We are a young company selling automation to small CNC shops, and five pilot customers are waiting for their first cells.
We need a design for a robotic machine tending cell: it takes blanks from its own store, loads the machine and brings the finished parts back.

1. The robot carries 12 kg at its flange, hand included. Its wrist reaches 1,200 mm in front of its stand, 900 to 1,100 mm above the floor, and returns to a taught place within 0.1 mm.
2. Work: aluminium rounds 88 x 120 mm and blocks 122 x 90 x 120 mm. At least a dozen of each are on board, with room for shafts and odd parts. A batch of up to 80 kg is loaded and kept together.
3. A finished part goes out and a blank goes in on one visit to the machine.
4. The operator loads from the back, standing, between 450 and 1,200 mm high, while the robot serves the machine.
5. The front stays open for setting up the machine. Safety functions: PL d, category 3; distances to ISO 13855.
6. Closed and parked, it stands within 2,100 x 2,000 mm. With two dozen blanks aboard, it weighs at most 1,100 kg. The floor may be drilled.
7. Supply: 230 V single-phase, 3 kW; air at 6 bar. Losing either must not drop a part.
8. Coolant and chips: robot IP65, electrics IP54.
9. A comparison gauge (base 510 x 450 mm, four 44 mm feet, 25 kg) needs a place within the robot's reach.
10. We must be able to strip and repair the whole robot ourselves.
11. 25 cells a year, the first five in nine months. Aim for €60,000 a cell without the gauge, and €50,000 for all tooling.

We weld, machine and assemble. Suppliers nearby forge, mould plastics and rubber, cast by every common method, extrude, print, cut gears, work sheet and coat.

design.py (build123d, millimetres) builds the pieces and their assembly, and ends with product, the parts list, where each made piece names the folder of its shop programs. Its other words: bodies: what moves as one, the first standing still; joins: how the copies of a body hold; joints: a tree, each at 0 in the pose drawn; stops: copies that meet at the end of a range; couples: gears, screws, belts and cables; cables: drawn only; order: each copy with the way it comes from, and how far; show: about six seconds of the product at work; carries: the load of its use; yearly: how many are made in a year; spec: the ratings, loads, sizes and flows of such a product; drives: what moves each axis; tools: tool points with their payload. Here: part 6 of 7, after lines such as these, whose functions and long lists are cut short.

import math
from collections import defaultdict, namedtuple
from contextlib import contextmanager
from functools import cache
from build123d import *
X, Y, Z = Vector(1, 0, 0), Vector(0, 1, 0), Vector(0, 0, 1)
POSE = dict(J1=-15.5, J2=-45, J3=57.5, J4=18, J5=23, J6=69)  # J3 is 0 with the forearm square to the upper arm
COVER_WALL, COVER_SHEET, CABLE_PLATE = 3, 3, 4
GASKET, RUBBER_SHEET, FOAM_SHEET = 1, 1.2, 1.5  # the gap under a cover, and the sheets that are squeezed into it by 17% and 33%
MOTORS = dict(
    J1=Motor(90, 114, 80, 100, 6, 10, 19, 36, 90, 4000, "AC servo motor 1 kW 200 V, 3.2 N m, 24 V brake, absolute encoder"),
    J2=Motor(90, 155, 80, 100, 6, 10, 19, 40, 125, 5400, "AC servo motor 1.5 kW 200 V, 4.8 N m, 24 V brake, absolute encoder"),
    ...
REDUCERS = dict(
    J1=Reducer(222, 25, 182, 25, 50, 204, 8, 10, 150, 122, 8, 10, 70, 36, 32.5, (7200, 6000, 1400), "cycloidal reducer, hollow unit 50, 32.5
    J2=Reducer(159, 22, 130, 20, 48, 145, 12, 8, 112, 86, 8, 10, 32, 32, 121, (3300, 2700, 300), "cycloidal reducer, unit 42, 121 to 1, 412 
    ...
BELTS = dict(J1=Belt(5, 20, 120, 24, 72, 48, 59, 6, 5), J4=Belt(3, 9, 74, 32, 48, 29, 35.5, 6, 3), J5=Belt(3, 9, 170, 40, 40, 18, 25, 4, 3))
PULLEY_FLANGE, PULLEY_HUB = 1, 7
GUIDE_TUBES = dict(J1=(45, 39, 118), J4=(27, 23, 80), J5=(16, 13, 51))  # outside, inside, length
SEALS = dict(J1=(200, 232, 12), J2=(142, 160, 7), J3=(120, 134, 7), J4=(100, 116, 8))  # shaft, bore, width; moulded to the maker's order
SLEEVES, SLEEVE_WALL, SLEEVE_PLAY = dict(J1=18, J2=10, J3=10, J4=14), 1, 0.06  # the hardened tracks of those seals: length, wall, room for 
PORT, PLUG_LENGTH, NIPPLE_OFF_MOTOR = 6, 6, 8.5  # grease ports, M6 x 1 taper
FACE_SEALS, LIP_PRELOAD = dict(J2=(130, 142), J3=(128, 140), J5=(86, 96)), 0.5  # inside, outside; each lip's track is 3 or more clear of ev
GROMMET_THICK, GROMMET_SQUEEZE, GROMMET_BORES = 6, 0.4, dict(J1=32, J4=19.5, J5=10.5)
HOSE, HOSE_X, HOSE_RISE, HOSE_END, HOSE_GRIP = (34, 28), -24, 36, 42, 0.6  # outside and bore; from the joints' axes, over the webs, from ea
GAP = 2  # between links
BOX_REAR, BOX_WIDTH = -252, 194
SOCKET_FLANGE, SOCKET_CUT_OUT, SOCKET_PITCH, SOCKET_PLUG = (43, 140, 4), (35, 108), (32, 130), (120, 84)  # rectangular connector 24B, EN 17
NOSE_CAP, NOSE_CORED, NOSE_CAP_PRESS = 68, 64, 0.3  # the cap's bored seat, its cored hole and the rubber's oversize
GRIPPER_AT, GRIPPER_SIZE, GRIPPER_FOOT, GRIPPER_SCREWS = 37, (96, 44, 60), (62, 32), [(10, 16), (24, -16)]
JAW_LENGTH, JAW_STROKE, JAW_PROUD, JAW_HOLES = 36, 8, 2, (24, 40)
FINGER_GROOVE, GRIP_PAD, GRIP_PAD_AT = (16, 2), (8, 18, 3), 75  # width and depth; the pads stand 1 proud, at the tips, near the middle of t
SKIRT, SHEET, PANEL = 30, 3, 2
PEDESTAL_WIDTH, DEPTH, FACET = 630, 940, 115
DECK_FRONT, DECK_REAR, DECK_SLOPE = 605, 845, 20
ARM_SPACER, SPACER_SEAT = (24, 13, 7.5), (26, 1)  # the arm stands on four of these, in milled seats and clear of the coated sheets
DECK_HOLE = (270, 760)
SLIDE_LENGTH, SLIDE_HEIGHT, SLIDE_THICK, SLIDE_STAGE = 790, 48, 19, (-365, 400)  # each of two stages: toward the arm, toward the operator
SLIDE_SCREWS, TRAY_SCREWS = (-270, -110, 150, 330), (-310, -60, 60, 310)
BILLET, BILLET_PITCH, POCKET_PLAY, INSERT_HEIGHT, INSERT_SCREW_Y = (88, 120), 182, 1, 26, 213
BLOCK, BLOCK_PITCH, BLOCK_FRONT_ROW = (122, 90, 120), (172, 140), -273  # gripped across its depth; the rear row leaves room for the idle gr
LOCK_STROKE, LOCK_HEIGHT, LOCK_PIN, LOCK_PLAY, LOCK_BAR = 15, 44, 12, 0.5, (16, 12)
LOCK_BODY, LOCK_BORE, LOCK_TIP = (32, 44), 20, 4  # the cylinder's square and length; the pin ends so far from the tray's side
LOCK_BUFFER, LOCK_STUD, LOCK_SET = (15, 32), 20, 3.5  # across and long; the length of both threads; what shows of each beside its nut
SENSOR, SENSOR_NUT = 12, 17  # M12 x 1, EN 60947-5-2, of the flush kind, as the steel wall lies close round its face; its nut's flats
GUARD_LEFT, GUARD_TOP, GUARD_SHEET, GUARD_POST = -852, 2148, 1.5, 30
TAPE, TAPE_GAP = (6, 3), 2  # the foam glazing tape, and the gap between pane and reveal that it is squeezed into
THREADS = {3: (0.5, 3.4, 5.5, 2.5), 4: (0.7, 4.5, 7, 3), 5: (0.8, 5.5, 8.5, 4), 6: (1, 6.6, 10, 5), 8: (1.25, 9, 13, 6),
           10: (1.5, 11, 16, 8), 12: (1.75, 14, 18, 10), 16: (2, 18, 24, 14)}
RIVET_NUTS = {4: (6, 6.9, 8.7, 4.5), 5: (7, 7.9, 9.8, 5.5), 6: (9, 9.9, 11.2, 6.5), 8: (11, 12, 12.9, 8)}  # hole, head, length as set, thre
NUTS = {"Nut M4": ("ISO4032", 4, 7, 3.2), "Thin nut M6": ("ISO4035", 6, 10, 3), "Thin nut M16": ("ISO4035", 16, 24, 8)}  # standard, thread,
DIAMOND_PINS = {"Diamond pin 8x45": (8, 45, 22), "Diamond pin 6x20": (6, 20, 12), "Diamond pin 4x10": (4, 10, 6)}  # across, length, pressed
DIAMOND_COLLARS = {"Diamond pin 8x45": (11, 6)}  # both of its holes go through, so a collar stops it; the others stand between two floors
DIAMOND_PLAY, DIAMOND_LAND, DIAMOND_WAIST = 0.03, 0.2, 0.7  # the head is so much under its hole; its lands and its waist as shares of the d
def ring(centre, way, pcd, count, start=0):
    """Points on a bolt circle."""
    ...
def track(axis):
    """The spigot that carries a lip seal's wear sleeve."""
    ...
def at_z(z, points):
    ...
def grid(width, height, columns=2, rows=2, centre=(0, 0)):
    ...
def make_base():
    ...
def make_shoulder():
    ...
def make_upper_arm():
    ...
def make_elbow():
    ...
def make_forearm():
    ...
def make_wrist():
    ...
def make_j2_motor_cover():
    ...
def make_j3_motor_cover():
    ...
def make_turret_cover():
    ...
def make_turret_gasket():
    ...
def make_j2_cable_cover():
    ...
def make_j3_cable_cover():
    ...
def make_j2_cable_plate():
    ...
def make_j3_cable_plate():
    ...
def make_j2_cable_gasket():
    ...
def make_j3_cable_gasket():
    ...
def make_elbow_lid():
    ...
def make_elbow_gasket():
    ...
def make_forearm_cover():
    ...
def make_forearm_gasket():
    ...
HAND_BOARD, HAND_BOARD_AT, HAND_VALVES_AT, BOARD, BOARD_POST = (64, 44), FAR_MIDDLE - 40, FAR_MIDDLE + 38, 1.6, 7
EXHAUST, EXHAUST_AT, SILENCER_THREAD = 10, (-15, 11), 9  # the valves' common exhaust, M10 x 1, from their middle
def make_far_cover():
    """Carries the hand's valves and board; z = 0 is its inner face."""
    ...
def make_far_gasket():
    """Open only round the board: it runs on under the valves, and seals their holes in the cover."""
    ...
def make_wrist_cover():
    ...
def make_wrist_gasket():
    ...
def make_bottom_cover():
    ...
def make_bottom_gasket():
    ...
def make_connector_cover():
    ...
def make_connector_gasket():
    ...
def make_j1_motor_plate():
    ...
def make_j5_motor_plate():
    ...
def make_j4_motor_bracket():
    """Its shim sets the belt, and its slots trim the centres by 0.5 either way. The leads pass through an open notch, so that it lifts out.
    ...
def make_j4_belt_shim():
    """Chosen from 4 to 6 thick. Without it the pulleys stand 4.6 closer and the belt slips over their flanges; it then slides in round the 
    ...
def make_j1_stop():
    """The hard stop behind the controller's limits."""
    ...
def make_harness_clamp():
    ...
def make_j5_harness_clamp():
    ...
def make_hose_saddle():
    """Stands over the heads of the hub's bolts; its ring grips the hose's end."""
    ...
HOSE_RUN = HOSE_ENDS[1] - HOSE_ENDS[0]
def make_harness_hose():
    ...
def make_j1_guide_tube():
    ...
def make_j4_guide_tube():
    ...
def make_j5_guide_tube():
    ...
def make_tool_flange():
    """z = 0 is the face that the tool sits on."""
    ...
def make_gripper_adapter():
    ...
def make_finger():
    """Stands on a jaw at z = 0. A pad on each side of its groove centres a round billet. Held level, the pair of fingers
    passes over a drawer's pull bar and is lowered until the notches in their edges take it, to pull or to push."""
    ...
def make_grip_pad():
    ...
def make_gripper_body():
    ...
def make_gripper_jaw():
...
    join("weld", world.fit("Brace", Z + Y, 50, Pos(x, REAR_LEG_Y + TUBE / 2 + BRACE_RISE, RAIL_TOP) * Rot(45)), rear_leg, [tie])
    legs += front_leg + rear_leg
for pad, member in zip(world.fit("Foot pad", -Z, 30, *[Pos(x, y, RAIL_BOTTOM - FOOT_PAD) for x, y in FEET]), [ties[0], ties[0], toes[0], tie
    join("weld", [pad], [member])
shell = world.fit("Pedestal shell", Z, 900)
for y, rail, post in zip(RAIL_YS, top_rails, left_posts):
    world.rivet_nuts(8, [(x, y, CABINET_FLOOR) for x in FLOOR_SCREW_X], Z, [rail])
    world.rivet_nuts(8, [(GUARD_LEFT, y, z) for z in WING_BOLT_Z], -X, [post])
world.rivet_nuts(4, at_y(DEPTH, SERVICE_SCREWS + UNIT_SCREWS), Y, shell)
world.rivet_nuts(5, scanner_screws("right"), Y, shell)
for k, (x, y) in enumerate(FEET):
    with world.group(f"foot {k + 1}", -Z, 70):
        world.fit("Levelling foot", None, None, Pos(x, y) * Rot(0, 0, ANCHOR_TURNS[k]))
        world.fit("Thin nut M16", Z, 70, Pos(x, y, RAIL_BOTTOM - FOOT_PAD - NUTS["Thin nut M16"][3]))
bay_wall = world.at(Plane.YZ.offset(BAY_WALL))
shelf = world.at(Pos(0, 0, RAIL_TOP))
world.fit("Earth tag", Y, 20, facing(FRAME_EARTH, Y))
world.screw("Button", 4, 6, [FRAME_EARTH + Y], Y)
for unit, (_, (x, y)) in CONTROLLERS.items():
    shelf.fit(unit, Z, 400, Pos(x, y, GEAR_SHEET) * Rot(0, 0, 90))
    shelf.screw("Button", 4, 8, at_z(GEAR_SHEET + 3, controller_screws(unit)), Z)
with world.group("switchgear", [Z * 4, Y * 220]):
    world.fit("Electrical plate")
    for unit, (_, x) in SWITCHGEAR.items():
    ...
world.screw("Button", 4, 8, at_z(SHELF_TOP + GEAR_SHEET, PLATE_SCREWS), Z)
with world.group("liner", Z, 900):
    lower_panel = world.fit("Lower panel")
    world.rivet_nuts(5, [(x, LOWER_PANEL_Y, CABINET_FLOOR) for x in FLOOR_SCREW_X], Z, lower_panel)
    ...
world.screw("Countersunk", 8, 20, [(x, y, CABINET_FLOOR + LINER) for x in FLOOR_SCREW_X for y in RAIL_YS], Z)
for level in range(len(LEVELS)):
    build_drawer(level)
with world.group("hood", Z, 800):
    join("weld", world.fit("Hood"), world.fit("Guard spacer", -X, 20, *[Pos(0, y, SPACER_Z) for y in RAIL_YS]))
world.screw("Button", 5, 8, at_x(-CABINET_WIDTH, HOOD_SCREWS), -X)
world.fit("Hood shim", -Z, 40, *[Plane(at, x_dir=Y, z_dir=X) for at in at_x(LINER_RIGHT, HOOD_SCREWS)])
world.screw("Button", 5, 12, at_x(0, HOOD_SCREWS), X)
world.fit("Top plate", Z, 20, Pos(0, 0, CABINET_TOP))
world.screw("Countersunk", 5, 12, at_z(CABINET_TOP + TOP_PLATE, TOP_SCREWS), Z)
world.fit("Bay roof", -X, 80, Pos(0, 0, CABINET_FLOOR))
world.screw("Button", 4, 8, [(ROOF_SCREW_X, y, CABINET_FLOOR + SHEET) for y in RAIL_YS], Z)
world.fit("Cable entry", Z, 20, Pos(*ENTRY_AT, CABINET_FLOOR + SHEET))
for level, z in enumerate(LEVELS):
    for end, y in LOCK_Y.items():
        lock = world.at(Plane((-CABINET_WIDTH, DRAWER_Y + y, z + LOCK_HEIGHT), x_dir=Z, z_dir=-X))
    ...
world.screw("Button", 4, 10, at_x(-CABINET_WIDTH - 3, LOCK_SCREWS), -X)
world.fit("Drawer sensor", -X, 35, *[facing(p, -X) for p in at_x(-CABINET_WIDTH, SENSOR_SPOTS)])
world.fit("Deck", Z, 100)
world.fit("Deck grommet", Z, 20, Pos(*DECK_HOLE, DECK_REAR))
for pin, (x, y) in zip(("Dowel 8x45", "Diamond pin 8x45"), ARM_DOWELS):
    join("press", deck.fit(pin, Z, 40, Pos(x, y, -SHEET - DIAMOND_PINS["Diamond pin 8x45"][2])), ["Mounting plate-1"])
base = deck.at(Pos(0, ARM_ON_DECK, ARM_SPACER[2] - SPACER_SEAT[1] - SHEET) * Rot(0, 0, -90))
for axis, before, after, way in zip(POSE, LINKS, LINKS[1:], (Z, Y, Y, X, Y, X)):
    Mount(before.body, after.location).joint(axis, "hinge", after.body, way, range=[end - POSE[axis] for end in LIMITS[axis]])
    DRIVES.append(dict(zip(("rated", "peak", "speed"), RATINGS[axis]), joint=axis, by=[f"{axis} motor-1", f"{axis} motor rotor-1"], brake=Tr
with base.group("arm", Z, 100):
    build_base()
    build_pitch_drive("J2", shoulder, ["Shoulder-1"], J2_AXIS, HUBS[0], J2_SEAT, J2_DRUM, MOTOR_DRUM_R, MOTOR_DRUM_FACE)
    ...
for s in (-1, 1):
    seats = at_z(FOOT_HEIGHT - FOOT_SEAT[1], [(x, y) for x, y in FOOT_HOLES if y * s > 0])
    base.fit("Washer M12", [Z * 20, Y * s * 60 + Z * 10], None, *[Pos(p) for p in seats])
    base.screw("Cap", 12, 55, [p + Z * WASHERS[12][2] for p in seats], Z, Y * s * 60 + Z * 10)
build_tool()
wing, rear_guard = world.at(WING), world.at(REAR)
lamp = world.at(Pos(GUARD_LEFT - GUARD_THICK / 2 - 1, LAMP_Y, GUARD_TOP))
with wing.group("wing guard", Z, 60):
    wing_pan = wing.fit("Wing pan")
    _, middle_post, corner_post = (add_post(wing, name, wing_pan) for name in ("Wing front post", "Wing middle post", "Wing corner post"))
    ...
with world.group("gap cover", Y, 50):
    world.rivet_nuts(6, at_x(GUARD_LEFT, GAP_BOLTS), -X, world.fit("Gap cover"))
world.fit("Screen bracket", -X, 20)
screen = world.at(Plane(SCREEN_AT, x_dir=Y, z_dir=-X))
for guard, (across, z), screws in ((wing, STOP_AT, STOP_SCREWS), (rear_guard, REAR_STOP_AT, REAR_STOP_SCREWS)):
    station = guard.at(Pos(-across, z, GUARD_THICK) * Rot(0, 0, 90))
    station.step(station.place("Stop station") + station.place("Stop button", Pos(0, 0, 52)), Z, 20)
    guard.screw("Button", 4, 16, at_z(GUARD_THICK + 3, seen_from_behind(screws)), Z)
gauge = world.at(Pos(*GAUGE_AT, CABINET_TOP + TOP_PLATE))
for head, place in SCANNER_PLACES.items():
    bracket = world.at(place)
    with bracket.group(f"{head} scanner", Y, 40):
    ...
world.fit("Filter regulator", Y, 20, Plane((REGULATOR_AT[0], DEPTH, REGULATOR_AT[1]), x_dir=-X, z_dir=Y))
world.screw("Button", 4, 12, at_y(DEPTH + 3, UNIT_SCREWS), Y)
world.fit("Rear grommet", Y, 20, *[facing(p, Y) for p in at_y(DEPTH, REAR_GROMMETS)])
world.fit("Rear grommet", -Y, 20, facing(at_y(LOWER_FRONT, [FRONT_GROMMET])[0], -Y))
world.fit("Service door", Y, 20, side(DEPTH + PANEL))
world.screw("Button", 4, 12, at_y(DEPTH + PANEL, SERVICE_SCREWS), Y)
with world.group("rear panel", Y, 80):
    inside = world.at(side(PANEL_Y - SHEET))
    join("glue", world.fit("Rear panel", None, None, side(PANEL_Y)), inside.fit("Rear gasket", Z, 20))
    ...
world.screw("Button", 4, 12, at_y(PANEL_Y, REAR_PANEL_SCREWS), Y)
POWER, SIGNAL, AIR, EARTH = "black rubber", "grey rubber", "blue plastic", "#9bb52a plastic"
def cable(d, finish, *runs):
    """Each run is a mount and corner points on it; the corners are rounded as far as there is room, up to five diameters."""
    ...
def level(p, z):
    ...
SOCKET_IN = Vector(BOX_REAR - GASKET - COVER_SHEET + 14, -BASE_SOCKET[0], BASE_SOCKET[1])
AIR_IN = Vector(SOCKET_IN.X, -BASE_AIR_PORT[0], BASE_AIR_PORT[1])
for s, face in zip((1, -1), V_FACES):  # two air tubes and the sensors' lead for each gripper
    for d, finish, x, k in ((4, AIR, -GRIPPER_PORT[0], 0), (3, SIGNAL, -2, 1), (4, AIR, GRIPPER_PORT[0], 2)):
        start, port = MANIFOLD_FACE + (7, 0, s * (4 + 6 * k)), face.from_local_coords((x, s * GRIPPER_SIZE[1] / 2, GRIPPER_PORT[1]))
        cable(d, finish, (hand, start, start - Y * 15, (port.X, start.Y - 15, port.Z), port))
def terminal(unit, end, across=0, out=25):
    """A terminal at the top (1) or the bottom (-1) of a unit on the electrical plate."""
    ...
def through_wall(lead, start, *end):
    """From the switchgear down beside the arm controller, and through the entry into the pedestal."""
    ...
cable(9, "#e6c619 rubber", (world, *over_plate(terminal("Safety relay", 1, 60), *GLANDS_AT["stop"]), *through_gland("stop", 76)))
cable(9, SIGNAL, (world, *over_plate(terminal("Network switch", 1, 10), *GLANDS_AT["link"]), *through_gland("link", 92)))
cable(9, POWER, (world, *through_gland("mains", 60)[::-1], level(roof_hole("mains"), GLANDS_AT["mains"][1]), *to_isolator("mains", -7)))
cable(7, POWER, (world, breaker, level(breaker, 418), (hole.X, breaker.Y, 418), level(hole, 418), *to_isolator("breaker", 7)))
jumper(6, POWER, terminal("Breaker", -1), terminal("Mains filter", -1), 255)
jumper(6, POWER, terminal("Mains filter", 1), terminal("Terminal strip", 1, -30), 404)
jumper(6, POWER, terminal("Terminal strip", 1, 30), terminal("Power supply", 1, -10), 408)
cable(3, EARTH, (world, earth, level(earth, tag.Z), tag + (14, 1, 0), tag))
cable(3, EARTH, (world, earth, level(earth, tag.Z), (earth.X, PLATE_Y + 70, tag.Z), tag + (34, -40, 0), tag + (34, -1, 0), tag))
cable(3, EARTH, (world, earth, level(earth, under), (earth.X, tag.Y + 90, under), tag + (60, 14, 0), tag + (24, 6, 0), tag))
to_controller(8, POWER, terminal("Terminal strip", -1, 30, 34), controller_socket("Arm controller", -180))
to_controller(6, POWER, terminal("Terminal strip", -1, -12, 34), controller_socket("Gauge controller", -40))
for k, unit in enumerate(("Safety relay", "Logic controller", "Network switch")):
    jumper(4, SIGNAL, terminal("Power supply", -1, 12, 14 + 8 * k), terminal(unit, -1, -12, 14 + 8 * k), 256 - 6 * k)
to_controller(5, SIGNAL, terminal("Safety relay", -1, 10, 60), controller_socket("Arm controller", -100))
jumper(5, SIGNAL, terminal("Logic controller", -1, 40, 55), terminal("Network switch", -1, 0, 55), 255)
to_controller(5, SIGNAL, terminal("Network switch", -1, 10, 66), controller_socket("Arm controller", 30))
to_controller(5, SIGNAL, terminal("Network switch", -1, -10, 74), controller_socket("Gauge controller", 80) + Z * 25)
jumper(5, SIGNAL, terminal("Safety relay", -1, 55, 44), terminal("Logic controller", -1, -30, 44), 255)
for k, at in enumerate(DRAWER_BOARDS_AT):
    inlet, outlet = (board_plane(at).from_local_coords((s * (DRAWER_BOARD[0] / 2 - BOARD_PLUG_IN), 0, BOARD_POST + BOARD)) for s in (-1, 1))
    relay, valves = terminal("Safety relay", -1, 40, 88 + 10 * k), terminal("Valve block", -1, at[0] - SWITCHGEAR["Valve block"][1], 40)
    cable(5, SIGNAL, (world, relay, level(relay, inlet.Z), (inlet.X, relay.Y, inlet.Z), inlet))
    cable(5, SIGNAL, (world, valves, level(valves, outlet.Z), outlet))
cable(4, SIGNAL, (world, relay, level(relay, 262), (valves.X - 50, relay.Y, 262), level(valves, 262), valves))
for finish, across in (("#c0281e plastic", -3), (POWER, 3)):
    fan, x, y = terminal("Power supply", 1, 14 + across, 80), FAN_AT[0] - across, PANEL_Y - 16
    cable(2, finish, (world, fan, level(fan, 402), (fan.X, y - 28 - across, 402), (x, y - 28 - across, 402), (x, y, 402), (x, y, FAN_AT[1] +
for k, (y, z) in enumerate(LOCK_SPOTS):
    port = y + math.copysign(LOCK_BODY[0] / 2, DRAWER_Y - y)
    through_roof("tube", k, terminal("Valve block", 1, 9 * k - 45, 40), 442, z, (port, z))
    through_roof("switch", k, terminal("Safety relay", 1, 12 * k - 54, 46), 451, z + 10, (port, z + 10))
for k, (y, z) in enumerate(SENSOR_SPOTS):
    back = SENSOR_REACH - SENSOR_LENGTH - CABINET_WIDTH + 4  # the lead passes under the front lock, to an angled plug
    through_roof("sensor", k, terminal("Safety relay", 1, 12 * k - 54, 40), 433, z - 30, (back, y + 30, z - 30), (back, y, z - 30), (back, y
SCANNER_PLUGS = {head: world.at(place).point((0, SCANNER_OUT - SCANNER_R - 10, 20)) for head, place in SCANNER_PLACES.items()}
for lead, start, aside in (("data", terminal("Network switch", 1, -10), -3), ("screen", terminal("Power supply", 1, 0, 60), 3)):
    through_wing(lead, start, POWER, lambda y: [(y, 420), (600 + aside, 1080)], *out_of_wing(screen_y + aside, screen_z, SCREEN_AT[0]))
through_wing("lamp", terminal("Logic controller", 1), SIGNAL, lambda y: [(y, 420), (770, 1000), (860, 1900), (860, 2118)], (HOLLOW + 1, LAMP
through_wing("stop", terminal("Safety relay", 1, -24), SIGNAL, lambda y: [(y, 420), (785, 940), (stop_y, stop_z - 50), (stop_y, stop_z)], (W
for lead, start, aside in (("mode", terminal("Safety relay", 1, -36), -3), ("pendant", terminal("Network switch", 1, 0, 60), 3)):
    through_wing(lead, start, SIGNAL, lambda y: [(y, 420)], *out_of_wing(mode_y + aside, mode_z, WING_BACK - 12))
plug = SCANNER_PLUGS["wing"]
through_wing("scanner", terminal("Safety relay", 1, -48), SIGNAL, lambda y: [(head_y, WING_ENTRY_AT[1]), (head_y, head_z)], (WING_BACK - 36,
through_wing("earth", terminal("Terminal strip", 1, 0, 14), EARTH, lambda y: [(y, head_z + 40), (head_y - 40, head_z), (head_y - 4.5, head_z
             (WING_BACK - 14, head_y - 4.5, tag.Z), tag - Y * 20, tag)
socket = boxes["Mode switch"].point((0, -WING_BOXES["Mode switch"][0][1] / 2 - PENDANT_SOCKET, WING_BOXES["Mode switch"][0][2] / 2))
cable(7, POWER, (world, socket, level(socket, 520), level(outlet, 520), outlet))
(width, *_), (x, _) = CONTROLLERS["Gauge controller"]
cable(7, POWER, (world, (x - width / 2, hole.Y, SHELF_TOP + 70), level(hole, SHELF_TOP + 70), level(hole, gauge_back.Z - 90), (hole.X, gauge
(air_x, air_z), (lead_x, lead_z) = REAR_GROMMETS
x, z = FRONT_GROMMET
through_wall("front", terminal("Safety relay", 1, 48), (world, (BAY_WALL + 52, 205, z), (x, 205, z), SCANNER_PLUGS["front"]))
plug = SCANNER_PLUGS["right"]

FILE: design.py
through_wall("right", terminal("Safety relay", 1, 36), (world, (300, 700, lead_z), (lead_x + 2, 800, lead_z), (lead_x + 2, plug.Y - 30, lead_z), plug - Y * 30, plug))
switch = Vector(REGULATOR_AT[0] + 30, DEPTH + 40, REGULATOR_AT[1] - 22)
through_wall("pressure", terminal("Safety relay", 1, 24), (world, (300, 712, lead_z), (lead_x - 2, 806, lead_z + 2.4), (lead_x - 2, switch.Y, lead_z + 2.4), level(switch, lead_z + 14), switch))
station = Vector(REAR_STOP_AT[0] - 20, WING_REAR + 6, REAR_STOP_AT[1] - 34)  # its lead is tied to the guard's skin
through_wall("stop", terminal("Safety relay", 1, 12), (world, (300, 724, lead_z), (lead_x - 2, 812, lead_z - 2.2), (lead_x - 2, station.Y + 36, lead_z - 2.2), (600, station.Y + 36, 380),
                                                       (600, station.Y, 560), level(station, 900), station))
regulator, supply = Vector(REGULATOR_AT[0] + 14, DEPTH + 28, REGULATOR_AT[1] - 22), Vector(REGULATOR_AT[0] - 40, DEPTH + 28, REGULATOR_AT[1])
cable(10, AIR, (world, (supply.X - 150, DEPTH + 420, 6), (supply.X - 50, DEPTH + 100, 6), supply - X * 50, supply))
through_wall("supply", terminal("Valve block", 1, 44, 28), (world, (300, 740, air_z + 30), (air_x, 820, air_z), (air_x, regulator.Y, air_z), regulator))
through_wall("air", terminal("Valve block", 1, 32, 28), (world, (100, 740, 400), (DECK_HOLE[0] + 10, DECK_HOLE[1] + 4, 420), (DECK_HOLE[0] + 10, DECK_HOLE[1] + 4, 890)),
             (base, (BOX_REAR - 90, AIR_IN.Y, AIR_IN.Z), (BOX_REAR - 18, AIR_IN.Y, AIR_IN.Z)))
(width, *_), (x, _) = CONTROLLERS["Arm controller"]
socket, riser = Vector(x + width / 2, WALL_ENTRY_AT[0] + WALL_LEADS["arm"][0], WALL_ENTRY_AT[1]), Vector(DECK_HOLE[0] - 5, DECK_HOLE[1])
plug = BOX_REAR - GASKET - COVER_SHEET - SOCKET_PLUG[1] - 18
cable(22, POWER, (world, socket, socket + X * 90, socket + X * 162, socket + (162, 190, 0), level(riser, socket.Z), level(riser, 600), level(riser, DECK_REAR + 20), level(riser, 985)),
      (base, (plug - 36, SOCKET_IN.Y, SOCKET_IN.Z), (plug, SOCKET_IN.Y, SOCKET_IN.Z)))

TAUGHT = dict(machine=(51, 11, 14, 37, 55, 71), clear=(20, -22, 44, 20, 30, 120), over=(-47.04, 4.35, 50.94, 59.08, -20.81, -13.58),
              near=(-44.99, 16.24, 48.52, 45.48, -27.49, 3.24), billet=(-43.71, 24.19, 45.99, 40.77, -31.79, 10))


def reach(point):
    return {axis: round(angle - POSE[axis], 2) for axis, angle in zip(POSE, TAUGHT[point])}


SHOW = [{"move": {**reach("machine"), "drawer 5": -SLIDE_STAGE[1]}, "seconds": 1.4},
        {"move": {"jaw A1": JAW_STROKE, "jaw A2": JAW_STROKE}, "seconds": 0.4},
        {"move": {**reach("clear"), "drawer 5 carriers": -SLIDE_STAGE[1]}, "seconds": 1},
        {"move": {**reach("over"), "lock 5 rear": -LOCK_STROKE}, "seconds": 1.4},
        {"move": reach("near"), "seconds": 0.6},
        {"move": reach("billet"), "seconds": 0.6},
        {"move": {"jaw B1": 5.7, "jaw B2": 5.7}, "seconds": 0.6}]

# ================================================================ pieces
WHITE, ORANGE, GREY, BLACK, DARK = "#f1f1ee paint", "#f26a16 paint", "#757575 paint", "#0e0d0d paint", "#2b2b2c paint"
STEEL, STAINLESS, CAST, LIGHT_SHEET, LIGHT_BAR = "mild steel S235", "stainless steel 304", "aluminium A356", "aluminium 5052-H32", "aluminium 6061-T6"
MADE = [
    (STEEL, GREY, "Base rail, Top rail, Cross tie, Toe, Cabinet post, Pedestal post, Front leg, Rear leg, Brace, Foot pad, Mounting plate, Pedestal shell, Lower panel, Hood, Guard spacer, Service door, Rear panel, Scanner bracket"),
    (STEEL, ORANGE, "Deck, Robot plate, Left wall, Right wall, Cabinet floor, Cabinet ceiling"),
    (STEEL, DARK, "Top plate"),
    (STEEL, BLACK, "Tray, Tray rib, Lock bar, Bay roof, Gap cover, Right window rail, Wing rail, Lock hatch, Round pocket plate, Square pocket plate, Wing pan, Middle pan, Right pan, Wing skin, Middle skin, Right skin, Wing reveal, Right reveal, Right cross rail, Screen bracket, " + ", ".join(POSTS)),
    (STEEL, "zinc steel", "Shelf, Electrical plate, J1 motor plate, J5 motor plate, J4 motor bracket, J4 belt shim, J1 stop, Slide shim"),
    (STAINLESS, "stainless steel", "Grid rod, Grid rail, Grid side, Tool flange"),
    ("alloy steel 42CrMo4", "chrome", "Pull bar"),
    ("PC", "#26282a clear", "Wing pane, Right pane"),
    (CAST, WHITE, "Base, Shoulder, Upper arm, Elbow, Forearm, Wrist, Forearm cover"),
    ("PA12", WHITE, "J2 motor cover, J3 motor cover, J2 cable cover, J3 cable cover, Elbow lid"),
    ("PA12", "white plastic", "Harness clamp, J5 harness clamp"),
    (STEEL, WHITE, "J2 cable plate, J3 cable plate"),
    (LIGHT_SHEET, WHITE, "Turret cover, Far cover, Wrist cover, Bottom cover, Connector cover"),
    ("foam", "#c9c9c6 rubber", "J2 cable gasket, J3 cable gasket, Elbow gasket"),  # closed-cell and soft, ASTM D1056 2B0
    ("rubber NBR", "#c9c9c6 rubber", "Forearm gasket, Far gasket, Wrist gasket, Bottom gasket, Connector gasket"),  # 50 Shore A
    ("rubber NBR", "black rubber", "Turret gasket"),
    (LIGHT_BAR, "aluminium", "J1 guide tube, J4 guide tube, J5 guide tube"),
    (LIGHT_BAR, "#9a9b98 aluminium", "Gripper adapter"),
    ("aluminium 7075-T6", "#55554f aluminium", "Finger"),
    ("FR4", "green plastic", "Hand board, Drawer board"),
    (STEEL, GREY, "Bay pan, Bay front"),
    ("foam", "black rubber", "Rear gasket"),  # closed-cell
    ("PA12", "white plastic", "Hose saddle"),
    (STEEL, "zinc steel", "Hood shim")]
PIECES = {name: {"folder": name.lower().replace(" ", "_"), "material": material, "finish": finish} for material, finish, names in MADE for name in names.split(", ")}
STANDARDS = dict(Cap="ISO4762", Button="ISO7380", Countersunk="ISO10642", Set="ISO4026")
PIECES.update({name: {"bought": f"{STANDARDS[kind]} M{m}x{length}", "finish": "zinc steel"} for name, (kind, m, length) in SCREWS.items()})
PIECES.update({name: {"bought": f"{standard} M{m}", "finish": "zinc steel"} for name, (standard, m, *_) in NUTS.items()})
PIECES.update({name: {"bought": name.replace(word, standard)} for word, standard in (("O-ring", "ORING"), ("Dowel", "ISO2338"), ("Washer", "ISO7089")) for name in PLACES if name.startswith(word)})


def threads(points, way, m, depth, male=False, pitch=None):
    """A bought part's threads, which run from `points` against `way`."""
    return [{"male": male, "d": m, "pitch": pitch or THREADS[m][0], "from": listed(Vector(p)), "to": listed(Vector(p) - way * depth)} for p in points]


def buy(piece, name, material, finish, grams, thread_list=(), **more):
    PIECES[piece] = dict(bought=name, material=material, finish=finish, grams=grams, **more, **({"threads": list(thread_list)} if thread_list else {}))


ORIGIN = [(0, 0, 0)]
for axis, r in REDUCERS.items():
    m = MOTORS[axis]
    buy(f"{axis} motor", m.name, "aluminium", "#202022 paint", round(0.8 * m.grams))
    buy(f"{axis} motor rotor", m.name, "steel", "steel", round(0.2 * m.grams))
    case = dict(J1=threads(case_screws(axis), Z, r.m, r.flange), J6=threads(ring((0, 0, -r.depth), Z, m.pcd, 4, 45), -Z, m.m, 9)).get(axis, ())
    buy(f"{axis} reducer", r.name, "steel", "steel", r.grams[0], case)
    buy(f"{axis} reducer output", r.name, "steel", "steel", r.grams[1], () if axis == "J1" else threads(output_screws(axis), Z, r.out_m, output_thread(axis)))
    buy(f"{axis} reducer input", r.name, "steel", "steel", r.grams[2], threads(input_screws(axis), -Z, BELTS[axis].m, input_thread(axis)) if axis in BELTS else threads([(0, r.shaft / 2, 6 - r.tail)], Y, 4, (r.shaft - m.shaft) / 2))
for (axis, b), (small, large, belt) in zip(BELTS.items(), [(60, 520, 45), (18, 22, 6), (36, 26, 12)]):
    shaft, form = MOTORS[axis].shaft, "GT3" if axis == "J1" else "HTD"  # the J1 belt is allowed 1,300 N, and the peak torque pulls 580
    buy(f"{axis} motor pulley", f"toothed pulley {form} {b.pitch}M, {b.motor_teeth} teeth, keyed bore {shaft}", "aluminium", "aluminium", small, threads([(0, shaft / 2 + 6, -PULLEY_HUB / 2)], Y, 4, 6))
    buy(f"{axis} driven pulley", f"toothed pulley {form} {b.pitch}M, {b.input_teeth} teeth, bolted, bore {b.bore}, centring recess {REDUCERS[axis].shaft} H7", "aluminium", "aluminium", large)
    buy(f"{axis} belt", f"toothed belt {form} {b.teeth * b.pitch}-{b.pitch}M-{b.width}", "rubber CR", "black rubber", belt, flexible=True)
for axis, size in SEALS.items():
    buy(f"{axis} lip seal", "radial shaft seal {} x {} x {}".format(*size), "rubber NBR", "black rubber", round(size[1] * size[2] / 22))
    buy(f"{axis} wear sleeve", f"wear sleeve {track(axis)} x {size[0]} x {SLEEVES[axis]}, hardened and plunge ground", "stainless steel", "steel", round(math.pi * size[0] * SLEEVES[axis] * SLEEVE_WALL * 0.0077))
for axis, size in FACE_SEALS.items():
    buy(f"{axis} face seal", "self-adhesive face seal with one lip {} x {} x {}".format(*size, GAP + LIP_PRELOAD), "rubber NBR", "#c9c9c6 rubber", 4)
for axis, d in GROMMET_BORES.items():
    outside = GUIDE_TUBES[axis][1]
    buy(f"{axis} harness grommet", f"rubber edge bush {outside} x {d} x {GROMMET_THICK}", "rubber NBR", "black rubber", round((outside ** 2 - d * d) / 170, 1))
for m, (hole, _, length, thread) in RIVET_NUTS.items():
    buy(f"Rivet nut M{m}", f"blind rivet nut M{m}, small countersunk head, steel", "steel", "zinc steel", round((hole * hole - m * m) * length / 162, 1), threads([(0, 0, thread - length)], Z, m, thread))
for (piece, (d, length, _)), grams in zip(DIAMOND_PINS.items(), (17, 3.7, 0.8)):
    buy(piece, f"diamond locating pin {d} x {length}, {'with a collar, ' * (piece in DIAMOND_COLLARS)}hardened and ground, shank r6, head {d - DIAMOND_PLAY:g}", "steel", "steel", grams)
for d, (across, height) in PANEL_NUTS.items():
    buy(f"Panel nut M{d}", f"lock nut M{d} x 1.5", "brass", "nickel", round((0.866 * across ** 2 - math.pi * d * d / 4) * height * 0.0085, 1), threads([(0, 0, height)], Z, d, height, pitch=1.5))
for piece, name, d, grams in [("Air bulkhead", "push-in bulkhead fitting for 6 mm tube", 12, 20), ("Cable gland", "cable gland M20 with strain relief", 20, 25)]:
    buy(piece, name, "brass", "nickel", grams, threads(ORIGIN, Z, d, 14, True, 1.5))
buy("Machine socket", "modular rectangular socket 24B with its plug, IP65, 76 contacts: 6 of 40 A and 20 of 16 A at 500 V, 50 for signals", "aluminium", "#8d9094 paint", 780)
for piece, name, grams in [("Breaker", "circuit breaker 230 V C16, two poles", 240), ("Mains filter", "mains filter 230 V 16 A", 450), ("Terminal strip", "terminal blocks 4 mm2 on their rail", 300),
                           ("Power supply", "power supply 230 V to 24 V 10 A, with an electronic fuse on each of its outputs", 900), ("Safety relay", "modular programmable safety relay 24 V, PL e, 60 safe inputs, 16 safe outputs", 850), ("Logic controller", "logic controller 24 V, 14 inputs, 10 outputs", 420),
                           ("Network switch", "Ethernet switch 24 V, eight ports", 280), ("Valve block", "valve block, ten 3/2 solenoid valves 24 V 1 W behind a monitored dump valve", 800),
                           ("Harness junction", "harness junction with keyed plugs", 60), ("Hand manifold", "manifold for four air lines and the jaw sensors", 50)]:
    buy(piece, name, "plastic", "#8d9094 plastic", grams)
buy("Arm controller", "six-axis servo controller 230 V 2 kVA with brake outputs and a braking resistor; safe stop 1, safe torque off, safely limited speed, safe axis and zone limits", "steel", DARK, 12500)
buy("Gauge controller", "gauge controller 230 V 300 W", "steel", DARK, 7000)
buy("Hand valves", "two 5/2 solenoid valves 24 V 1 W on their manifold, with a non-return valve", "aluminium", "aluminium", 130,
    threads([(s * 30, 0, 0) for s in (-1, 1)], Z, 4, 8) + threads([(*EXHAUST_AT, 0)], Z, EXHAUST, 7, pitch=1))
buy("Exhaust silencer", "sintered exhaust silencer M10 x 1", "brass", "nickel", 8, threads(ORIGIN, Z, EXHAUST, SILENCER_THREAD, True, 1))
buy("Grease nipple", "grease nipple DIN 71412 A, M6 x 1 taper", "steel", "zinc steel", 3, threads(ORIGIN, Z, PORT, PLUG_LENGTH, True))
buy("Drain plug", "socket plug M6 x 1 taper", "steel", "zinc steel", 1, threads(ORIGIN, Z, PORT, PLUG_LENGTH, True))
buy("Grip pad", "gripper pad {} x {} x {}, steel with a carbide grit face".format(*GRIP_PAD), "steel", "#55554f steel", 3.4)
buy("Arm spacer", "hardened and ground spacer {} x {} x {}, from a set in steps of 0.02".format(*ARM_SPACER), "steel", "steel", 19)
buy("Air filter", "fan filter 120 with its mat, IP54", "plastic", "black plastic", 60)
for (piece, (size, *_)), grams in zip(ENTRIES.items(), (55, 50, 22)):
    buy(piece, "split membrane cable entry plate {} x {}, IP54".format(*size), "rubber NBR", "black rubber", grams)
buy("Panel spacer", f"spacer sleeve 4.3 x {PANEL_SPACER} x {PANEL_GASKET}", "steel", "zinc steel", 1.1)
buy("Isolator", "enclosed rotary isolator switch 230 V 25 A, two poles, lockable, IP65", "plastic", "#c0281e plastic", 380)
buy("Mode switch", "enclosed key switch 24 V, automatic or teach, two channels, with the pendant's socket, IP65", "plastic", "#8d9094 plastic", 260)
buy("Teach pendant", "teach pendant 24 V 6 W with a three-position enabling switch and a stop button", "plastic", "#3a3b3e plastic", 900)
buy("Pendant holder", "wall holder for the teach pendant", "plastic", "black plastic", 190)
GRIPPER = "parallel gripper size 80: double-acting pneumatic cylinder with a grip-keeping spring, two jaws of 8 mm stroke, jaw sensors"
buy("Gripper", GRIPPER, "aluminium", "#8f918f paint", 520)
buy("Gripper jaw", GRIPPER, "steel", "steel", 50, threads([(x, 0, GRIPPER_SIZE[2] + JAW_PROUD) for x in JAW_HOLES], Z, 5, 11))
SLIDE = "pair of two-way telescopic ball slides 790, 48 x 19, 120 kg, with detents shut and out"  # 80 kg of parts and 27 of drawer and rails
buy("Slide outer", SLIDE, "steel", "zinc steel", 1250)
buy("Slide carriers", SLIDE, "steel", "zinc steel", 2100)
buy("Slide inner", SLIDE, "steel", "zinc steel", 800, threads([(SLIDE_THICK, y, 0) for y in TRAY_SCREWS], X, 5, 3))
LOCK = f"pneumatic locking cylinder {LOCK_BORE} x {LOCK_STROKE}, sprung out, with a hardened pin of {LOCK_PIN} and a two-channel switch for pin out"
buy("Lock cylinder", LOCK, "aluminium", "#202022 aluminium", 150)
buy("Lock pin", LOCK, "steel", "steel", 50)
buy("Lock buffer", "polyurethane buffer {} x {}, 9 J, with a steel cap and an M6 stud".format(*LOCK_BUFFER), "steel", "black rubber", 16, threads(ORIGIN, Z, 6, LOCK_STUD, True))
buy("Drawer sensor", f"inductive proximity sensor M{SENSOR} x 1, flush, 4 mm range, 24 V", "stainless steel", "nickel", 25, threads(ORIGIN, Z, SENSOR, SENSOR_REACH, True, 1))
buy("Levelling foot", "levelling foot M16, 80 across, 15 kN, with a lug for an M12 floor anchor", "steel", "zinc steel", 1040, threads([(0, 0, FOOT_TOP)], Z, 16, FOOT_TOP - 22, True))
buy("Harness hose", "polyurethane protective hose {} x {}, {} long".format(*HOSE, round(HOSE_RUN.length)), "TPU", "black rubber", 180)
for piece, grams in [("Wing glazing tape", 9), ("Right glazing tape", 6)]:
    buy(piece, "double-sided foam glazing tape {} x {}".format(*TAPE), "foam", "black rubber", grams)
buy("Nose cap", f"rubber blanking plug {NOSE_CAP} x 8", "rubber NBR", "#c9c9c6 rubber", 15)
buy("Board post", f"spacer sleeve 3.2 x 6 x {BOARD_POST}", "PA6", "white plastic", 0.2)
buy("Earth tag", "ring terminal M4 for 2.5 mm2", "copper", "tin", 1.1)
buy("Deck grommet", "grommet for a 50 hole", "rubber EPDM", "black rubber", 8)
buy("Rear grommet", "grommet for a 16 hole", "rubber EPDM", "black rubber", 1)
buy("Pan grommet", "grommet for a 40 hole in 1.5 sheet", "rubber EPDM", "black rubber", 4)
buy("Skin grommet", "grommet for a 20 hole in 1.5 sheet", "rubber EPDM", "black rubber", 1)
buy("Fan", "fan 120 x 25, 24 V 4 W", "plastic", "black plastic", 160, threads(at_z(0, vent_screws((0, 0))), -Z, 4, 25))
buy("Safety scanner", "safety laser scanner head 24 V 4 W, 275 degrees, two protective fields at once, 5.5 m", "plastic", "#e6c619 plastic", 650, threads(at_z(0, SCANNER_FEET), -Z, 5, 10))
buy("Filter regulator", "filter regulator with a lockable shut-off, vent and pressure switch, set to 6 bar", "aluminium", "#8d9094 plastic", 480)
buy("Screen", "touch screen 21 inch, 24 V 40 W", "plastic", "black plastic", 4800, threads(at_z(0, grid(100, 100)), -Z, 4, 10))
for piece, finish, grams in [("Stop station", "#e6c619 plastic", 150), ("Stop button", "#c0281e plastic", 30)]:
    buy(piece, "emergency stop station, two contacts 24 V, with a reset button", "plastic", finish, grams)
for piece, finish, grams in [("Lamp stalk", "chrome", 120), ("Lamp lens", "#fff6f4 plastic", 90), ("Lamp cap", "chrome", 20)]:
    buy(piece, "status lamp 24 V 3 W on its stalk", "plastic", finish, grams, threads(ORIGIN, Z, 12, 12, True, 1.5) if piece == "Lamp stalk" else ())
for piece, finish, grams in [("Gauge", "#19191a plastic", 24000), ("Gauge struts", "steel", 700), ("Gauge caps", "#ff8418 plastic", 300)]:
    buy(piece, "parallel-kinematic comparison gauge, 300 mm", "aluminium", finish, grams)
buy("Billet", "sawn round billet {} x {}".format(*BILLET), "aluminium", "#8fa3ab aluminium", 1970, prop=True)
buy("Block", "sawn block {} x {} x {}".format(*BLOCK), "aluminium", "#8fa3ab aluminium", 3560, prop=True)

if __name__ == "__main__":
    assembly = Compound(children=[
        *[place * piece for piece in [make_base_rail()] for place in PLACES["Base rail"]],  # Base rail
        *[place * piece for piece in [make_cross_tie()] for place in PLACES["Cross tie"]],  # Cross tie
        *[place * piece for piece in [make_toe()] for place in PLACES["Toe"]],  # Toe
        *[place * piece for piece in [make_cabinet_post()] for place in PLACES["Cabinet post"]],  # Cabinet post
        *[place * piece for piece in [make_top_rail()] for place in PLACES["Top rail"]],  # Top rail
        *[place * piece for piece in [make_pedestal_post()] for place in PLACES["Pedestal post"]],  # Pedestal post
        *[place * piece for piece in [make_rivet_nut(8)] for place in PLACES["Rivet nut M8"]],  # Rivet nut M8
        *[place * piece for piece in [make_front_leg()] for place in PLACES["Front leg"]],  # Front leg
        *[place * piece for piece in [make_rear_leg()] for place in PLACES["Rear leg"]],  # Rear leg
        *[place * piece for piece in [make_brace()] for place in PLACES["Brace"]],  # Brace
        PLACES["Mounting plate"][0] * make_mounting_plate(),  # Mounting plate-1
        *[place * piece for piece in [make_foot_pad()] for place in PLACES["Foot pad"]],  # Foot pad
        PLACES["Pedestal shell"][0] * make_pedestal_shell(),  # Pedestal shell-1
        *[place * piece for piece in [make_rivet_nut(4)] for place in PLACES["Rivet nut M4"]],  # Rivet nut M4
        *[place * piece for piece in [make_levelling_foot()] for place in PLACES["Levelling foot"]],  # Levelling foot
        *[place * piece for piece in [make_nut("Thin nut M16")] for place in PLACES["Thin nut M16"]],  # Thin nut M16
        PLACES["Shelf"][0] * make_shelf(),  # Shelf-1
        PLACES["Electrical plate"][0] * make_electrical_plate(),  # Electrical plate-1
        PLACES["Breaker"][0] * make_switchgear("Breaker"),  # Breaker-1
        PLACES["Mains filter"][0] * make_switchgear("Mains filter"),  # Mains filter-1
        PLACES["Terminal strip"][0] * make_switchgear("Terminal strip"),  # Terminal strip-1
        PLACES["Power supply"][0] * make_switchgear("Power supply"),  # Power supply-1
        PLACES["Safety relay"][0] * make_switchgear("Safety relay"),  # Safety relay-1
        PLACES["Logic controller"][0] * make_switchgear("Logic controller"),  # Logic controller-1
        PLACES["Network switch"][0] * make_switchgear("Network switch"),  # Network switch-1
        PLACES["Valve block"][0] * make_switchgear("Valve block"),  # Valve block-1
        *[place * piece for piece in [make_board_post()] for place in PLACES["Board post"]],  # Board post
        *[place * piece for piece in [make_drawer_board()] for place in PLACES["Drawer board"]],  # Drawer board
        *[place * piece for piece in [make_earth_tag()] for place in PLACES["Earth tag"]],  # Earth tag
        PLACES["Arm controller"][0] * make_controller("Arm controller"),  # Arm controller-1
        PLACES["Gauge controller"][0] * make_controller("Gauge controller"),  # Gauge controller-1
        PLACES["Lower panel"][0] * make_lower_panel(),  # Lower panel-1

        *[place * piece for piece in [make_rivet_nut(5)] for place in PLACES["Rivet nut M5"]],  # Rivet nut M5
        PLACES["Cabinet floor"][0] * make_cabinet_floor(),  # Cabinet floor-1
        PLACES["Left wall"][0] * make_left_wall(),  # Left wall-1
        PLACES["Right wall"][0] * make_right_wall(),  # Right wall-1
        PLACES["Cabinet ceiling"][0] * make_cabinet_ceiling(),  # Cabinet ceiling-1
        *[place * piece for piece in [make_slide_outer()] for place in PLACES["Slide outer"]],  # Slide outer
        *[place * piece for piece in [make_slide_carriers()] for place in PLACES["Slide carriers"]],  # Slide carriers
        *[place * piece for piece in [make_slide_inner()] for place in PLACES["Slide inner"]],  # Slide inner
        *[place * piece for piece in [make_tray()] for place in PLACES["Tray"]],  # Tray
        *[place * piece for piece in [make_tray_rib()] for place in PLACES["Tray rib"]],  # Tray rib
        PLACES["Round pocket plate"][0] * make_round_pocket_plate(),  # Round pocket plate-1
        *[place * piece for piece in [make_billet()] for place in PLACES["Billet"]],  # Billet
        *[place * piece for piece in [make_pull_bar()] for place in PLACES["Pull bar"]],  # Pull bar
        PLACES["Square pocket plate"][0] * make_square_pocket_plate(),  # Square pocket plate-1
        *[place * piece for piece in [make_block()] for place in PLACES["Block"]],  # Block
        *[place * piece for piece in [make_grid_rod()] for place in PLACES["Grid rod"]],  # Grid rod
        *[place * piece for piece in [make_grid_rail()] for place in PLACES["Grid rail"]],  # Grid rail
        *[place * piece for piece in [make_grid_side()] for place in PLACES["Grid side"]],  # Grid side
        PLACES["Hood"][0] * make_hood(),  # Hood-1
        *[place * piece for piece in [make_hood_shim()] for place in PLACES["Hood shim"]],  # Hood shim
        *[place * piece for piece in [make_guard_spacer()] for place in PLACES["Guard spacer"]],  # Guard spacer
        PLACES["Top plate"][0] * make_top_plate(),  # Top plate-1
        *[place * piece for piece in [make_lock_cylinder()] for place in PLACES["Lock cylinder"]],  # Lock cylinder
        *[place * piece for piece in [make_lock_pin()] for place in PLACES["Lock pin"]],  # Lock pin
        *[place * piece for piece in [make_drawer_sensor()] for place in PLACES["Drawer sensor"]],  # Drawer sensor
        PLACES["Deck"][0] * make_deck(),  # Deck-1
        PLACES["Deck grommet"][0] * make_grommet(50, 36, SHEET),  # Deck grommet-1
        PLACES["Robot plate"][0] * make_robot_plate(),  # Robot plate-1
        PLACES["Dowel 8x45"][0] * make_dowel(8, 45),  # Dowel 8x45-1
        PLACES["Diamond pin 8x45"][0] * make_diamond_pin("Diamond pin 8x45"),  # Diamond pin 8x45-1
        PLACES["Base"][0] * make_base(),  # Base-1
        PLACES["J1 reducer"][0] * make_reducer_case("J1"),  # J1 reducer-1
        PLACES["J1 reducer output"][0] * make_reducer_output("J1"),  # J1 reducer output-1
        PLACES["J1 reducer input"][0] * make_reducer_input("J1"),  # J1 reducer input-1
        PLACES["O-ring 179x2"][0] * make_o_ring(179),  # O-ring 179x2-1
        PLACES["J1 lip seal"][0] * make_lip_seal("J1"),  # J1 lip seal-1
        PLACES["Shoulder"][0] * make_shoulder(),  # Shoulder-1
        PLACES["J1 harness grommet"][0] * make_harness_grommet("J1"),  # J1 harness grommet-1
        PLACES["J1 guide tube"][0] * make_j1_guide_tube(),  # J1 guide tube-1
        PLACES["Turret gasket"][0] * make_turret_gasket(),  # Turret gasket-1
        PLACES["Turret cover"][0] * make_turret_cover(),  # Turret cover-1
        PLACES["J1 driven pulley"][0] * make_input_pulley("J1"),  # J1 driven pulley-1
        PLACES["J1 motor"][0] * make_motor_case("J1"),  # J1 motor-1
        PLACES["J1 motor rotor"][0] * make_motor_rotor("J1"),  # J1 motor rotor-1
        PLACES["J1 motor plate"][0] * make_j1_motor_plate(),  # J1 motor plate-1
        PLACES["J1 motor pulley"][0] * make_motor_pulley("J1"),  # J1 motor pulley-1
        PLACES["J1 belt"][0] * make_belt("J1"),  # J1 belt-1
        PLACES["Connector gasket"][0] * make_connector_gasket(),  # Connector gasket-1
        PLACES["Connector cover"][0] * make_connector_cover(),  # Connector cover-1
        PLACES["Machine socket"][0] * make_machine_socket(),  # Machine socket-1
        PLACES["Air bulkhead"][0] * make_air_bulkhead(),  # Air bulkhead-1
        *[place * piece for piece in [make_panel_nut(12)] for place in PLACES["Panel nut M12"]],  # Panel nut M12
        PLACES["Bottom gasket"][0] * make_bottom_gasket(),  # Bottom gasket-1
        PLACES["Bottom cover"][0] * make_bottom_cover(),  # Bottom cover-1
        PLACES["J2 reducer"][0] * make_reducer_case("J2"),  # J2 reducer-1
        PLACES["J2 reducer output"][0] * make_reducer_output("J2"),  # J2 reducer output-1
        PLACES["O-ring 127x2"][0] * make_o_ring(127),  # O-ring 127x2-1
        PLACES["J2 lip seal"][0] * make_lip_seal("J2"),  # J2 lip seal-1
        PLACES["J2 motor"][0] * make_motor_case("J2"),  # J2 motor-1
        PLACES["J2 motor rotor"][0] * make_motor_rotor("J2"),  # J2 motor rotor-1
        PLACES["J2 reducer input"][0] * make_reducer_input("J2"),  # J2 reducer input-1
        PLACES["O-ring 180x2"][0] * make_o_ring(180),  # O-ring 180x2-1
        PLACES["J2 motor cover"][0] * make_j2_motor_cover(),  # J2 motor cover-1
        PLACES["Upper arm"][0] * make_upper_arm(),  # Upper arm-1
        *[place * piece for piece in [make_washer(10)] for place in PLACES["Washer M10"]],  # Washer M10
        PLACES["J2 face seal"][0] * make_face_seal("J2"),  # J2 face seal-1
        PLACES["J2 cable plate"][0] * make_j2_cable_plate(),  # J2 cable plate-1
        *[place * piece for piece in [make_harness_clamp()] for place in PLACES["Harness clamp"]],  # Harness clamp
        PLACES["J2 cable gasket"][0] * make_j2_cable_gasket(),  # J2 cable gasket-1
        PLACES["J2 cable cover"][0] * make_j2_cable_cover(),  # J2 cable cover-1
        PLACES["Elbow"][0] * make_elbow(),  # Elbow-1
        PLACES["J3 reducer"][0] * make_reducer_case("J3"),  # J3 reducer-1
        PLACES["J3 reducer output"][0] * make_reducer_output("J3"),  # J3 reducer output-1
        PLACES["O-ring 105x2"][0] * make_o_ring(105),  # O-ring 105x2-1
        PLACES["J3 lip seal"][0] * make_lip_seal("J3"),  # J3 lip seal-1
        PLACES["J3 motor"][0] * make_motor_case("J3"),  # J3 motor-1
        PLACES["J3 motor rotor"][0] * make_motor_rotor("J3"),  # J3 motor rotor-1
        PLACES["J3 reducer input"][0] * make_reducer_input("J3"),  # J3 reducer input-1
        PLACES["O-ring 136x2"][0] * make_o_ring(136),  # O-ring 136x2-1
        PLACES["J3 motor cover"][0] * make_j3_motor_cover(),  # J3 motor cover-1
        PLACES["J4 reducer"][0] * make_reducer_case("J4"),  # J4 reducer-1
        PLACES["J4 reducer output"][0] * make_reducer_output("J4"),  # J4 reducer output-1
        PLACES["J4 reducer input"][0] * make_reducer_input("J4"),  # J4 reducer input-1
        PLACES["O-ring 87x2"][0] * make_o_ring(87),  # O-ring 87x2-1
        PLACES["J4 driven pulley"][0] * make_input_pulley("J4"),  # J4 driven pulley-1
        PLACES["J4 lip seal"][0] * make_lip_seal("J4"),  # J4 lip seal-1
        PLACES["Harness junction"][0] * make_harness_junction(),  # Harness junction-1
        PLACES["J4 motor"][0] * make_motor_case("J4"),  # J4 motor-1
        PLACES["J4 motor rotor"][0] * make_motor_rotor("J4"),  # J4 motor rotor-1
        PLACES["J4 motor bracket"][0] * make_j4_motor_bracket(),  # J4 motor bracket-1
        PLACES["J4 motor pulley"][0] * make_motor_pulley("J4"),  # J4 motor pulley-1
        PLACES["J4 belt"][0] * make_belt("J4"),  # J4 belt-1
        PLACES["Elbow gasket"][0] * make_elbow_gasket(),  # Elbow gasket-1
        PLACES["Elbow lid"][0] * make_elbow_lid(),  # Elbow lid-1
        *[place * piece for piece in [make_washer(8)] for place in PLACES["Washer M8"]],  # Washer M8
        PLACES["J3 face seal"][0] * make_face_seal("J3"),  # J3 face seal-1
        PLACES["J3 cable plate"][0] * make_j3_cable_plate(),  # J3 cable plate-1
        PLACES["J3 cable gasket"][0] * make_j3_cable_gasket(),  # J3 cable gasket-1
        PLACES["J3 cable cover"][0] * make_j3_cable_cover(),  # J3 cable cover-1
        PLACES["Forearm"][0] * make_forearm(),  # Forearm-1
        PLACES["J4 guide tube"][0] * make_j4_guide_tube(),  # J4 guide tube-1
        PLACES["J4 harness grommet"][0] * make_harness_grommet("J4"),  # J4 harness grommet-1
        PLACES["Nose cap"][0] * make_nose_cap(),  # Nose cap-1
        PLACES["J5 reducer"][0] * make_reducer_case("J5"),  # J5 reducer-1
        PLACES["J5 reducer output"][0] * make_reducer_output("J5"),  # J5 reducer output-1
        PLACES["J5 reducer input"][0] * make_reducer_input("J5"),  # J5 reducer input-1
        PLACES["O-ring 59x2"][0] * make_o_ring(59),  # O-ring 59x2-1
        PLACES["O-ring 67x2"][0] * make_o_ring(67),  # O-ring 67x2-1
        PLACES["J5 driven pulley"][0] * make_input_pulley("J5"),  # J5 driven pulley-1
        PLACES["J5 motor"][0] * make_motor_case("J5"),  # J5 motor-1
        PLACES["J5 motor rotor"][0] * make_motor_rotor("J5"),  # J5 motor rotor-1
        PLACES["J5 motor plate"][0] * make_j5_motor_plate(),  # J5 motor plate-1
        PLACES["J5 motor pulley"][0] * make_motor_pulley("J5"),  # J5 motor pulley-1
        PLACES["J5 belt"][0] * make_belt("J5"),  # J5 belt-1
        PLACES["J5 harness clamp"][0] * make_j5_harness_clamp(),  # J5 harness clamp-1
        PLACES["Far gasket"][0] * make_far_gasket(),  # Far gasket-1
        PLACES["Far cover"][0] * make_far_cover(),  # Far cover-1
        PLACES["Hand valves"][0] * make_hand_valves(),  # Hand valves-1
        PLACES["Hand board"][0] * make_hand_board(),  # Hand board-1
        PLACES["Forearm gasket"][0] * make_forearm_gasket(),  # Forearm gasket-1
        PLACES["Forearm cover"][0] * make_forearm_cover(),  # Forearm cover-1
        PLACES["Wrist"][0] * make_wrist(),  # Wrist-1
        PLACES["J5 guide tube"][0] * make_j5_guide_tube(),  # J5 guide tube-1
        PLACES["J5 harness grommet"][0] * make_harness_grommet("J5"),  # J5 harness grommet-1
        PLACES["J5 face seal"][0] * make_face_seal("J5"),  # J5 face seal-1
        PLACES["J6 reducer"][0] * make_reducer_case("J6"),  # J6 reducer-1
        PLACES["J6 reducer output"][0] * make_reducer_output("J6"),  # J6 reducer output-1
        PLACES["J6 motor"][0] * make_motor_case("J6"),  # J6 motor-1
        PLACES["J6 motor rotor"][0] * make_motor_rotor("J6"),  # J6 motor rotor-1
        PLACES["J6 reducer input"][0] * make_reducer_input("J6"),  # J6 reducer input-1
        PLACES["Wrist gasket"][0] * make_wrist_gasket(),  # Wrist gasket-1
        PLACES["Wrist cover"][0] * make_wrist_cover(),  # Wrist cover-1
        PLACES["Tool flange"][0] * make_tool_flange(),  # Tool flange-1
        PLACES["Diamond pin 6x20"][0] * make_diamond_pin("Diamond pin 6x20"),  # Diamond pin 6x20-1
        PLACES["Gripper adapter"][0] * make_gripper_adapter(),  # Gripper adapter-1
        PLACES["Hand manifold"][0] * make_hand_manifold(),  # Hand manifold-1
        *[place * piece for piece in [make_gripper_body()] for place in PLACES["Gripper"]],  # Gripper
        *[place * piece for piece in [make_gripper_jaw()] for place in PLACES["Gripper jaw"]],  # Gripper jaw
        *[place * piece for piece in [make_finger()] for place in PLACES["Finger"]],  # Finger
        PLACES["Right pan"][0] * make_right_pan(),  # Right pan-1
        PLACES["Middle pan"][0] * make_middle_pan(),  # Middle pan-1
        PLACES["Right inner post"][0] * make_right_inner_post(),  # Right inner post-1
        PLACES["Right outer post"][0] * make_right_outer_post(),  # Right outer post-1
        PLACES["Right cross rail"][0] * make_right_cross_rail(),  # Right cross rail-1
        *[place * piece for piece in [make_middle_guard_post()] for place in PLACES["Middle guard post"]],  # Middle guard post
        *[place * piece for piece in [make_rivet_nut(6)] for place in PLACES["Rivet nut M6"]],  # Rivet nut M6
        PLACES["Right reveal"][0] * make_right_reveal(),  # Right reveal-1
        PLACES["Right pane"][0] * make_right_pane(),  # Right pane-1
        PLACES["Right glazing tape"][0] * make_right_glazing_tape(),  # Right glazing tape-1
        PLACES["Right skin"][0] * make_right_skin(),  # Right skin-1
        PLACES["Middle skin"][0] * make_middle_skin(),  # Middle skin-1
        PLACES["Wing pan"][0] * make_wing_pan(),  # Wing pan-1
        *[place * piece for piece in [make_wing_front_post()] for place in PLACES["Wing front post"]],  # Wing front post
        PLACES["Wing middle post"][0] * make_wing_middle_post(),  # Wing middle post-1
        PLACES["Wing corner post"][0] * make_wing_corner_post(),  # Wing corner post-1
        *[place * piece for piece in [make_wing_rail()] for place in PLACES["Wing rail"]],  # Wing rail
        PLACES["Wing reveal"][0] * make_wing_reveal(),  # Wing reveal-1
        PLACES["Wing pane"][0] * make_wing_pane(),  # Wing pane-1
        PLACES["Wing glazing tape"][0] * make_wing_glazing_tape(),  # Wing glazing tape-1
        *[place * piece for piece in [make_grommet(MAINS_HOLE, 32, GUARD_SHEET)] for place in PLACES["Pan grommet"]],  # Pan grommet
        PLACES["Lamp stalk"][0] * make_lamp_stalk(),  # Lamp stalk-1
        PLACES["Lamp lens"][0] * make_lamp_lens(),  # Lamp lens-1
        PLACES["Lamp cap"][0] * make_lamp_cap(),  # Lamp cap-1
        PLACES["Wing skin"][0] * make_wing_skin(),  # Wing skin-1
        *[place * piece for piece in [make_grommet(20, 15, GUARD_SHEET)] for place in PLACES["Skin grommet"]],  # Skin grommet
        PLACES["Lock hatch"][0] * make_lock_hatch(),  # Lock hatch-1
        PLACES["Screen bracket"][0] * make_screen_bracket(),  # Screen bracket-1
        PLACES["Screen"][0] * make_screen(),  # Screen-1
        *[place * piece for piece in [make_stop_station()] for place in PLACES["Stop station"]],  # Stop station
        *[place * piece for piece in [make_stop_button()] for place in PLACES["Stop button"]],  # Stop button
        PLACES["Gauge"][0] * make_gauge_frame(),  # Gauge-1
        PLACES["Gauge struts"][0] * make_gauge_struts(),  # Gauge struts-1
        PLACES["Gauge caps"][0] * make_gauge_caps(),  # Gauge caps-1
        *[place * piece for piece in [make_safety_scanner()] for place in PLACES["Safety scanner"]],  # Safety scanner
        PLACES["Filter regulator"][0] * make_filter_regulator(),  # Filter regulator-1
        *[place * piece for piece in [make_grommet(16, 11, SHEET)] for place in PLACES["Rear grommet"]],  # Rear grommet
        PLACES["Service door"][0] * make_service_door(),  # Service door-1
        PLACES["Rear panel"][0] * make_rear_panel(),  # Rear panel-1
        PLACES["Fan"][0] * make_fan(),  # Fan-1
        PLACES["Isolator"][0] * make_isolator(),  # Isolator-1
        *[place * piece for piece in [make_cable_gland()] for place in PLACES["Cable gland"]],  # Cable gland
        *[place * piece for piece in [make_panel_nut(20)] for place in PLACES["Panel nut M20"]],  # Panel nut M20
        *[place * piece for piece in [make_nut("Nut M4")] for place in PLACES["Nut M4"]],  # Nut M4
        *[place * piece for piece in [make_lock_bar()] for place in PLACES["Lock bar"]],  # Lock bar
        *[place * piece for piece in [make_slide_shim()] for place in PLACES["Slide shim"]],  # Slide shim
        *[place * piece for piece in [make_arm_spacer()] for place in PLACES["Arm spacer"]],  # Arm spacer
        *[place * piece for piece in [make_grease_nipple()] for place in PLACES["Grease nipple"]],  # Grease nipple
        *[place * piece for piece in [make_drain_plug()] for place in PLACES["Drain plug"]],  # Drain plug
        *[place * piece for piece in [make_grip_pad()] for place in PLACES["Grip pad"]],  # Grip pad
        *[place * piece for piece in [make_right_window_rail()] for place in PLACES["Right window rail"]],  # Right window rail
        *[place * piece for piece in [make_scanner_bracket()] for place in PLACES["Scanner bracket"]],  # Scanner bracket
        *[place * piece for piece in [make_air_filter()] for place in PLACES["Air filter"]],  # Air filter
        *[place * piece for piece in [make_dowel(4, 10)] for place in PLACES["Dowel 4x10"]],  # Dowel 4x10
        *[place * piece for piece in [make_diamond_pin("Diamond pin 4x10")] for place in PLACES["Diamond pin 4x10"]],  # Diamond pin 4x10
        PLACES["Bay roof"][0] * make_bay_roof(),  # Bay roof-1
        PLACES["Cable entry"][0] * make_entry("Cable entry"),  # Cable entry-1
        PLACES["Wall entry"][0] * make_entry("Wall entry"),  # Wall entry-1
        PLACES["Wing entry"][0] * make_entry("Wing entry"),  # Wing entry-1
        PLACES["Bay pan"][0] * make_bay_pan(),  # Bay pan-1
        PLACES["Bay front"][0] * make_bay_front(),  # Bay front-1
        PLACES["Rear gasket"][0] * make_rear_gasket(),  # Rear gasket-1
        *[place * piece for piece in [make_panel_spacer()] for place in PLACES["Panel spacer"]],  # Panel spacer
        PLACES["Mode switch"][0] * make_mode_switch(),  # Mode switch-1
        PLACES["Pendant holder"][0] * make_pendant_holder(),  # Pendant holder-1

        PLACES["Teach pendant"][0] * make_teach_pendant(),  # Teach pendant-1
        *[place * piece for piece in [make_lock_buffer()] for place in PLACES["Lock buffer"]],  # Lock buffer
        *[place * piece for piece in [make_nut("Thin nut M6")] for place in PLACES["Thin nut M6"]],  # Thin nut M6
        *[place * piece for piece in [make_hose_saddle()] for place in PLACES["Hose saddle"]],  # Hose saddle
        PLACES["Harness hose"][0] * make_harness_hose(),  # Harness hose-1
        *[place * piece for piece in [make_washer(12)] for place in PLACES["Washer M12"]],  # Washer M12
        PLACES["Gap cover"][0] * make_gap_cover(),  # Gap cover-1
        PLACES["J1 stop"][0] * make_j1_stop(),  # J1 stop-1
        PLACES["J4 belt shim"][0] * make_j4_belt_shim(),  # J4 belt shim-1
        PLACES["Exhaust silencer"][0] * make_exhaust_silencer(),  # Exhaust silencer-1
        PLACES["J1 wear sleeve"][0] * make_wear_sleeve("J1"),  # J1 wear sleeve-1
        PLACES["J2 wear sleeve"][0] * make_wear_sleeve("J2"),  # J2 wear sleeve-1
        PLACES["J3 wear sleeve"][0] * make_wear_sleeve("J3"),  # J3 wear sleeve-1
        PLACES["J4 wear sleeve"][0] * make_wear_sleeve("J4"),  # J4 wear sleeve-1
        *[place * piece for piece in [make_screw("Button", 3, 4)] for place in PLACES["Button screw M3x4"]],  # Button screw M3x4
        *[place * piece for piece in [make_screw("Button", 3, 8)] for place in PLACES["Button screw M3x8"]],  # Button screw M3x8
        *[place * piece for piece in [make_screw("Button", 4, 4)] for place in PLACES["Button screw M4x4"]],  # Button screw M4x4
        *[place * piece for piece in [make_screw("Button", 4, 6)] for place in PLACES["Button screw M4x6"]],  # Button screw M4x6
        *[place * piece for piece in [make_screw("Button", 4, 8)] for place in PLACES["Button screw M4x8"]],  # Button screw M4x8
        *[place * piece for piece in [make_screw("Button", 4, 10)] for place in PLACES["Button screw M4x10"]],  # Button screw M4x10
        *[place * piece for piece in [make_screw("Button", 4, 12)] for place in PLACES["Button screw M4x12"]],  # Button screw M4x12
        *[place * piece for piece in [make_screw("Button", 4, 16)] for place in PLACES["Button screw M4x16"]],  # Button screw M4x16
        *[place * piece for piece in [make_screw("Button", 4, 20)] for place in PLACES["Button screw M4x20"]],  # Button screw M4x20
        *[place * piece for piece in [make_screw("Button", 5, 4)] for place in PLACES["Button screw M5x4"]],  # Button screw M5x4
        *[place * piece for piece in [make_screw("Button", 5, 8)] for place in PLACES["Button screw M5x8"]],  # Button screw M5x8
        *[place * piece for piece in [make_screw("Button", 5, 12)] for place in PLACES["Button screw M5x12"]],  # Button screw M5x12
        *[place * piece for piece in [make_screw("Button", 5, 16)] for place in PLACES["Button screw M5x16"]],  # Button screw M5x16
        *[place * piece for piece in [make_screw("Button", 6, 12)] for place in PLACES["Button screw M6x12"]],  # Button screw M6x12
        *[place * piece for piece in [make_screw("Button", 6, 16)] for place in PLACES["Button screw M6x16"]],  # Button screw M6x16
        *[place * piece for piece in [make_screw("Button", 6, 20)] for place in PLACES["Button screw M6x20"]],  # Button screw M6x20
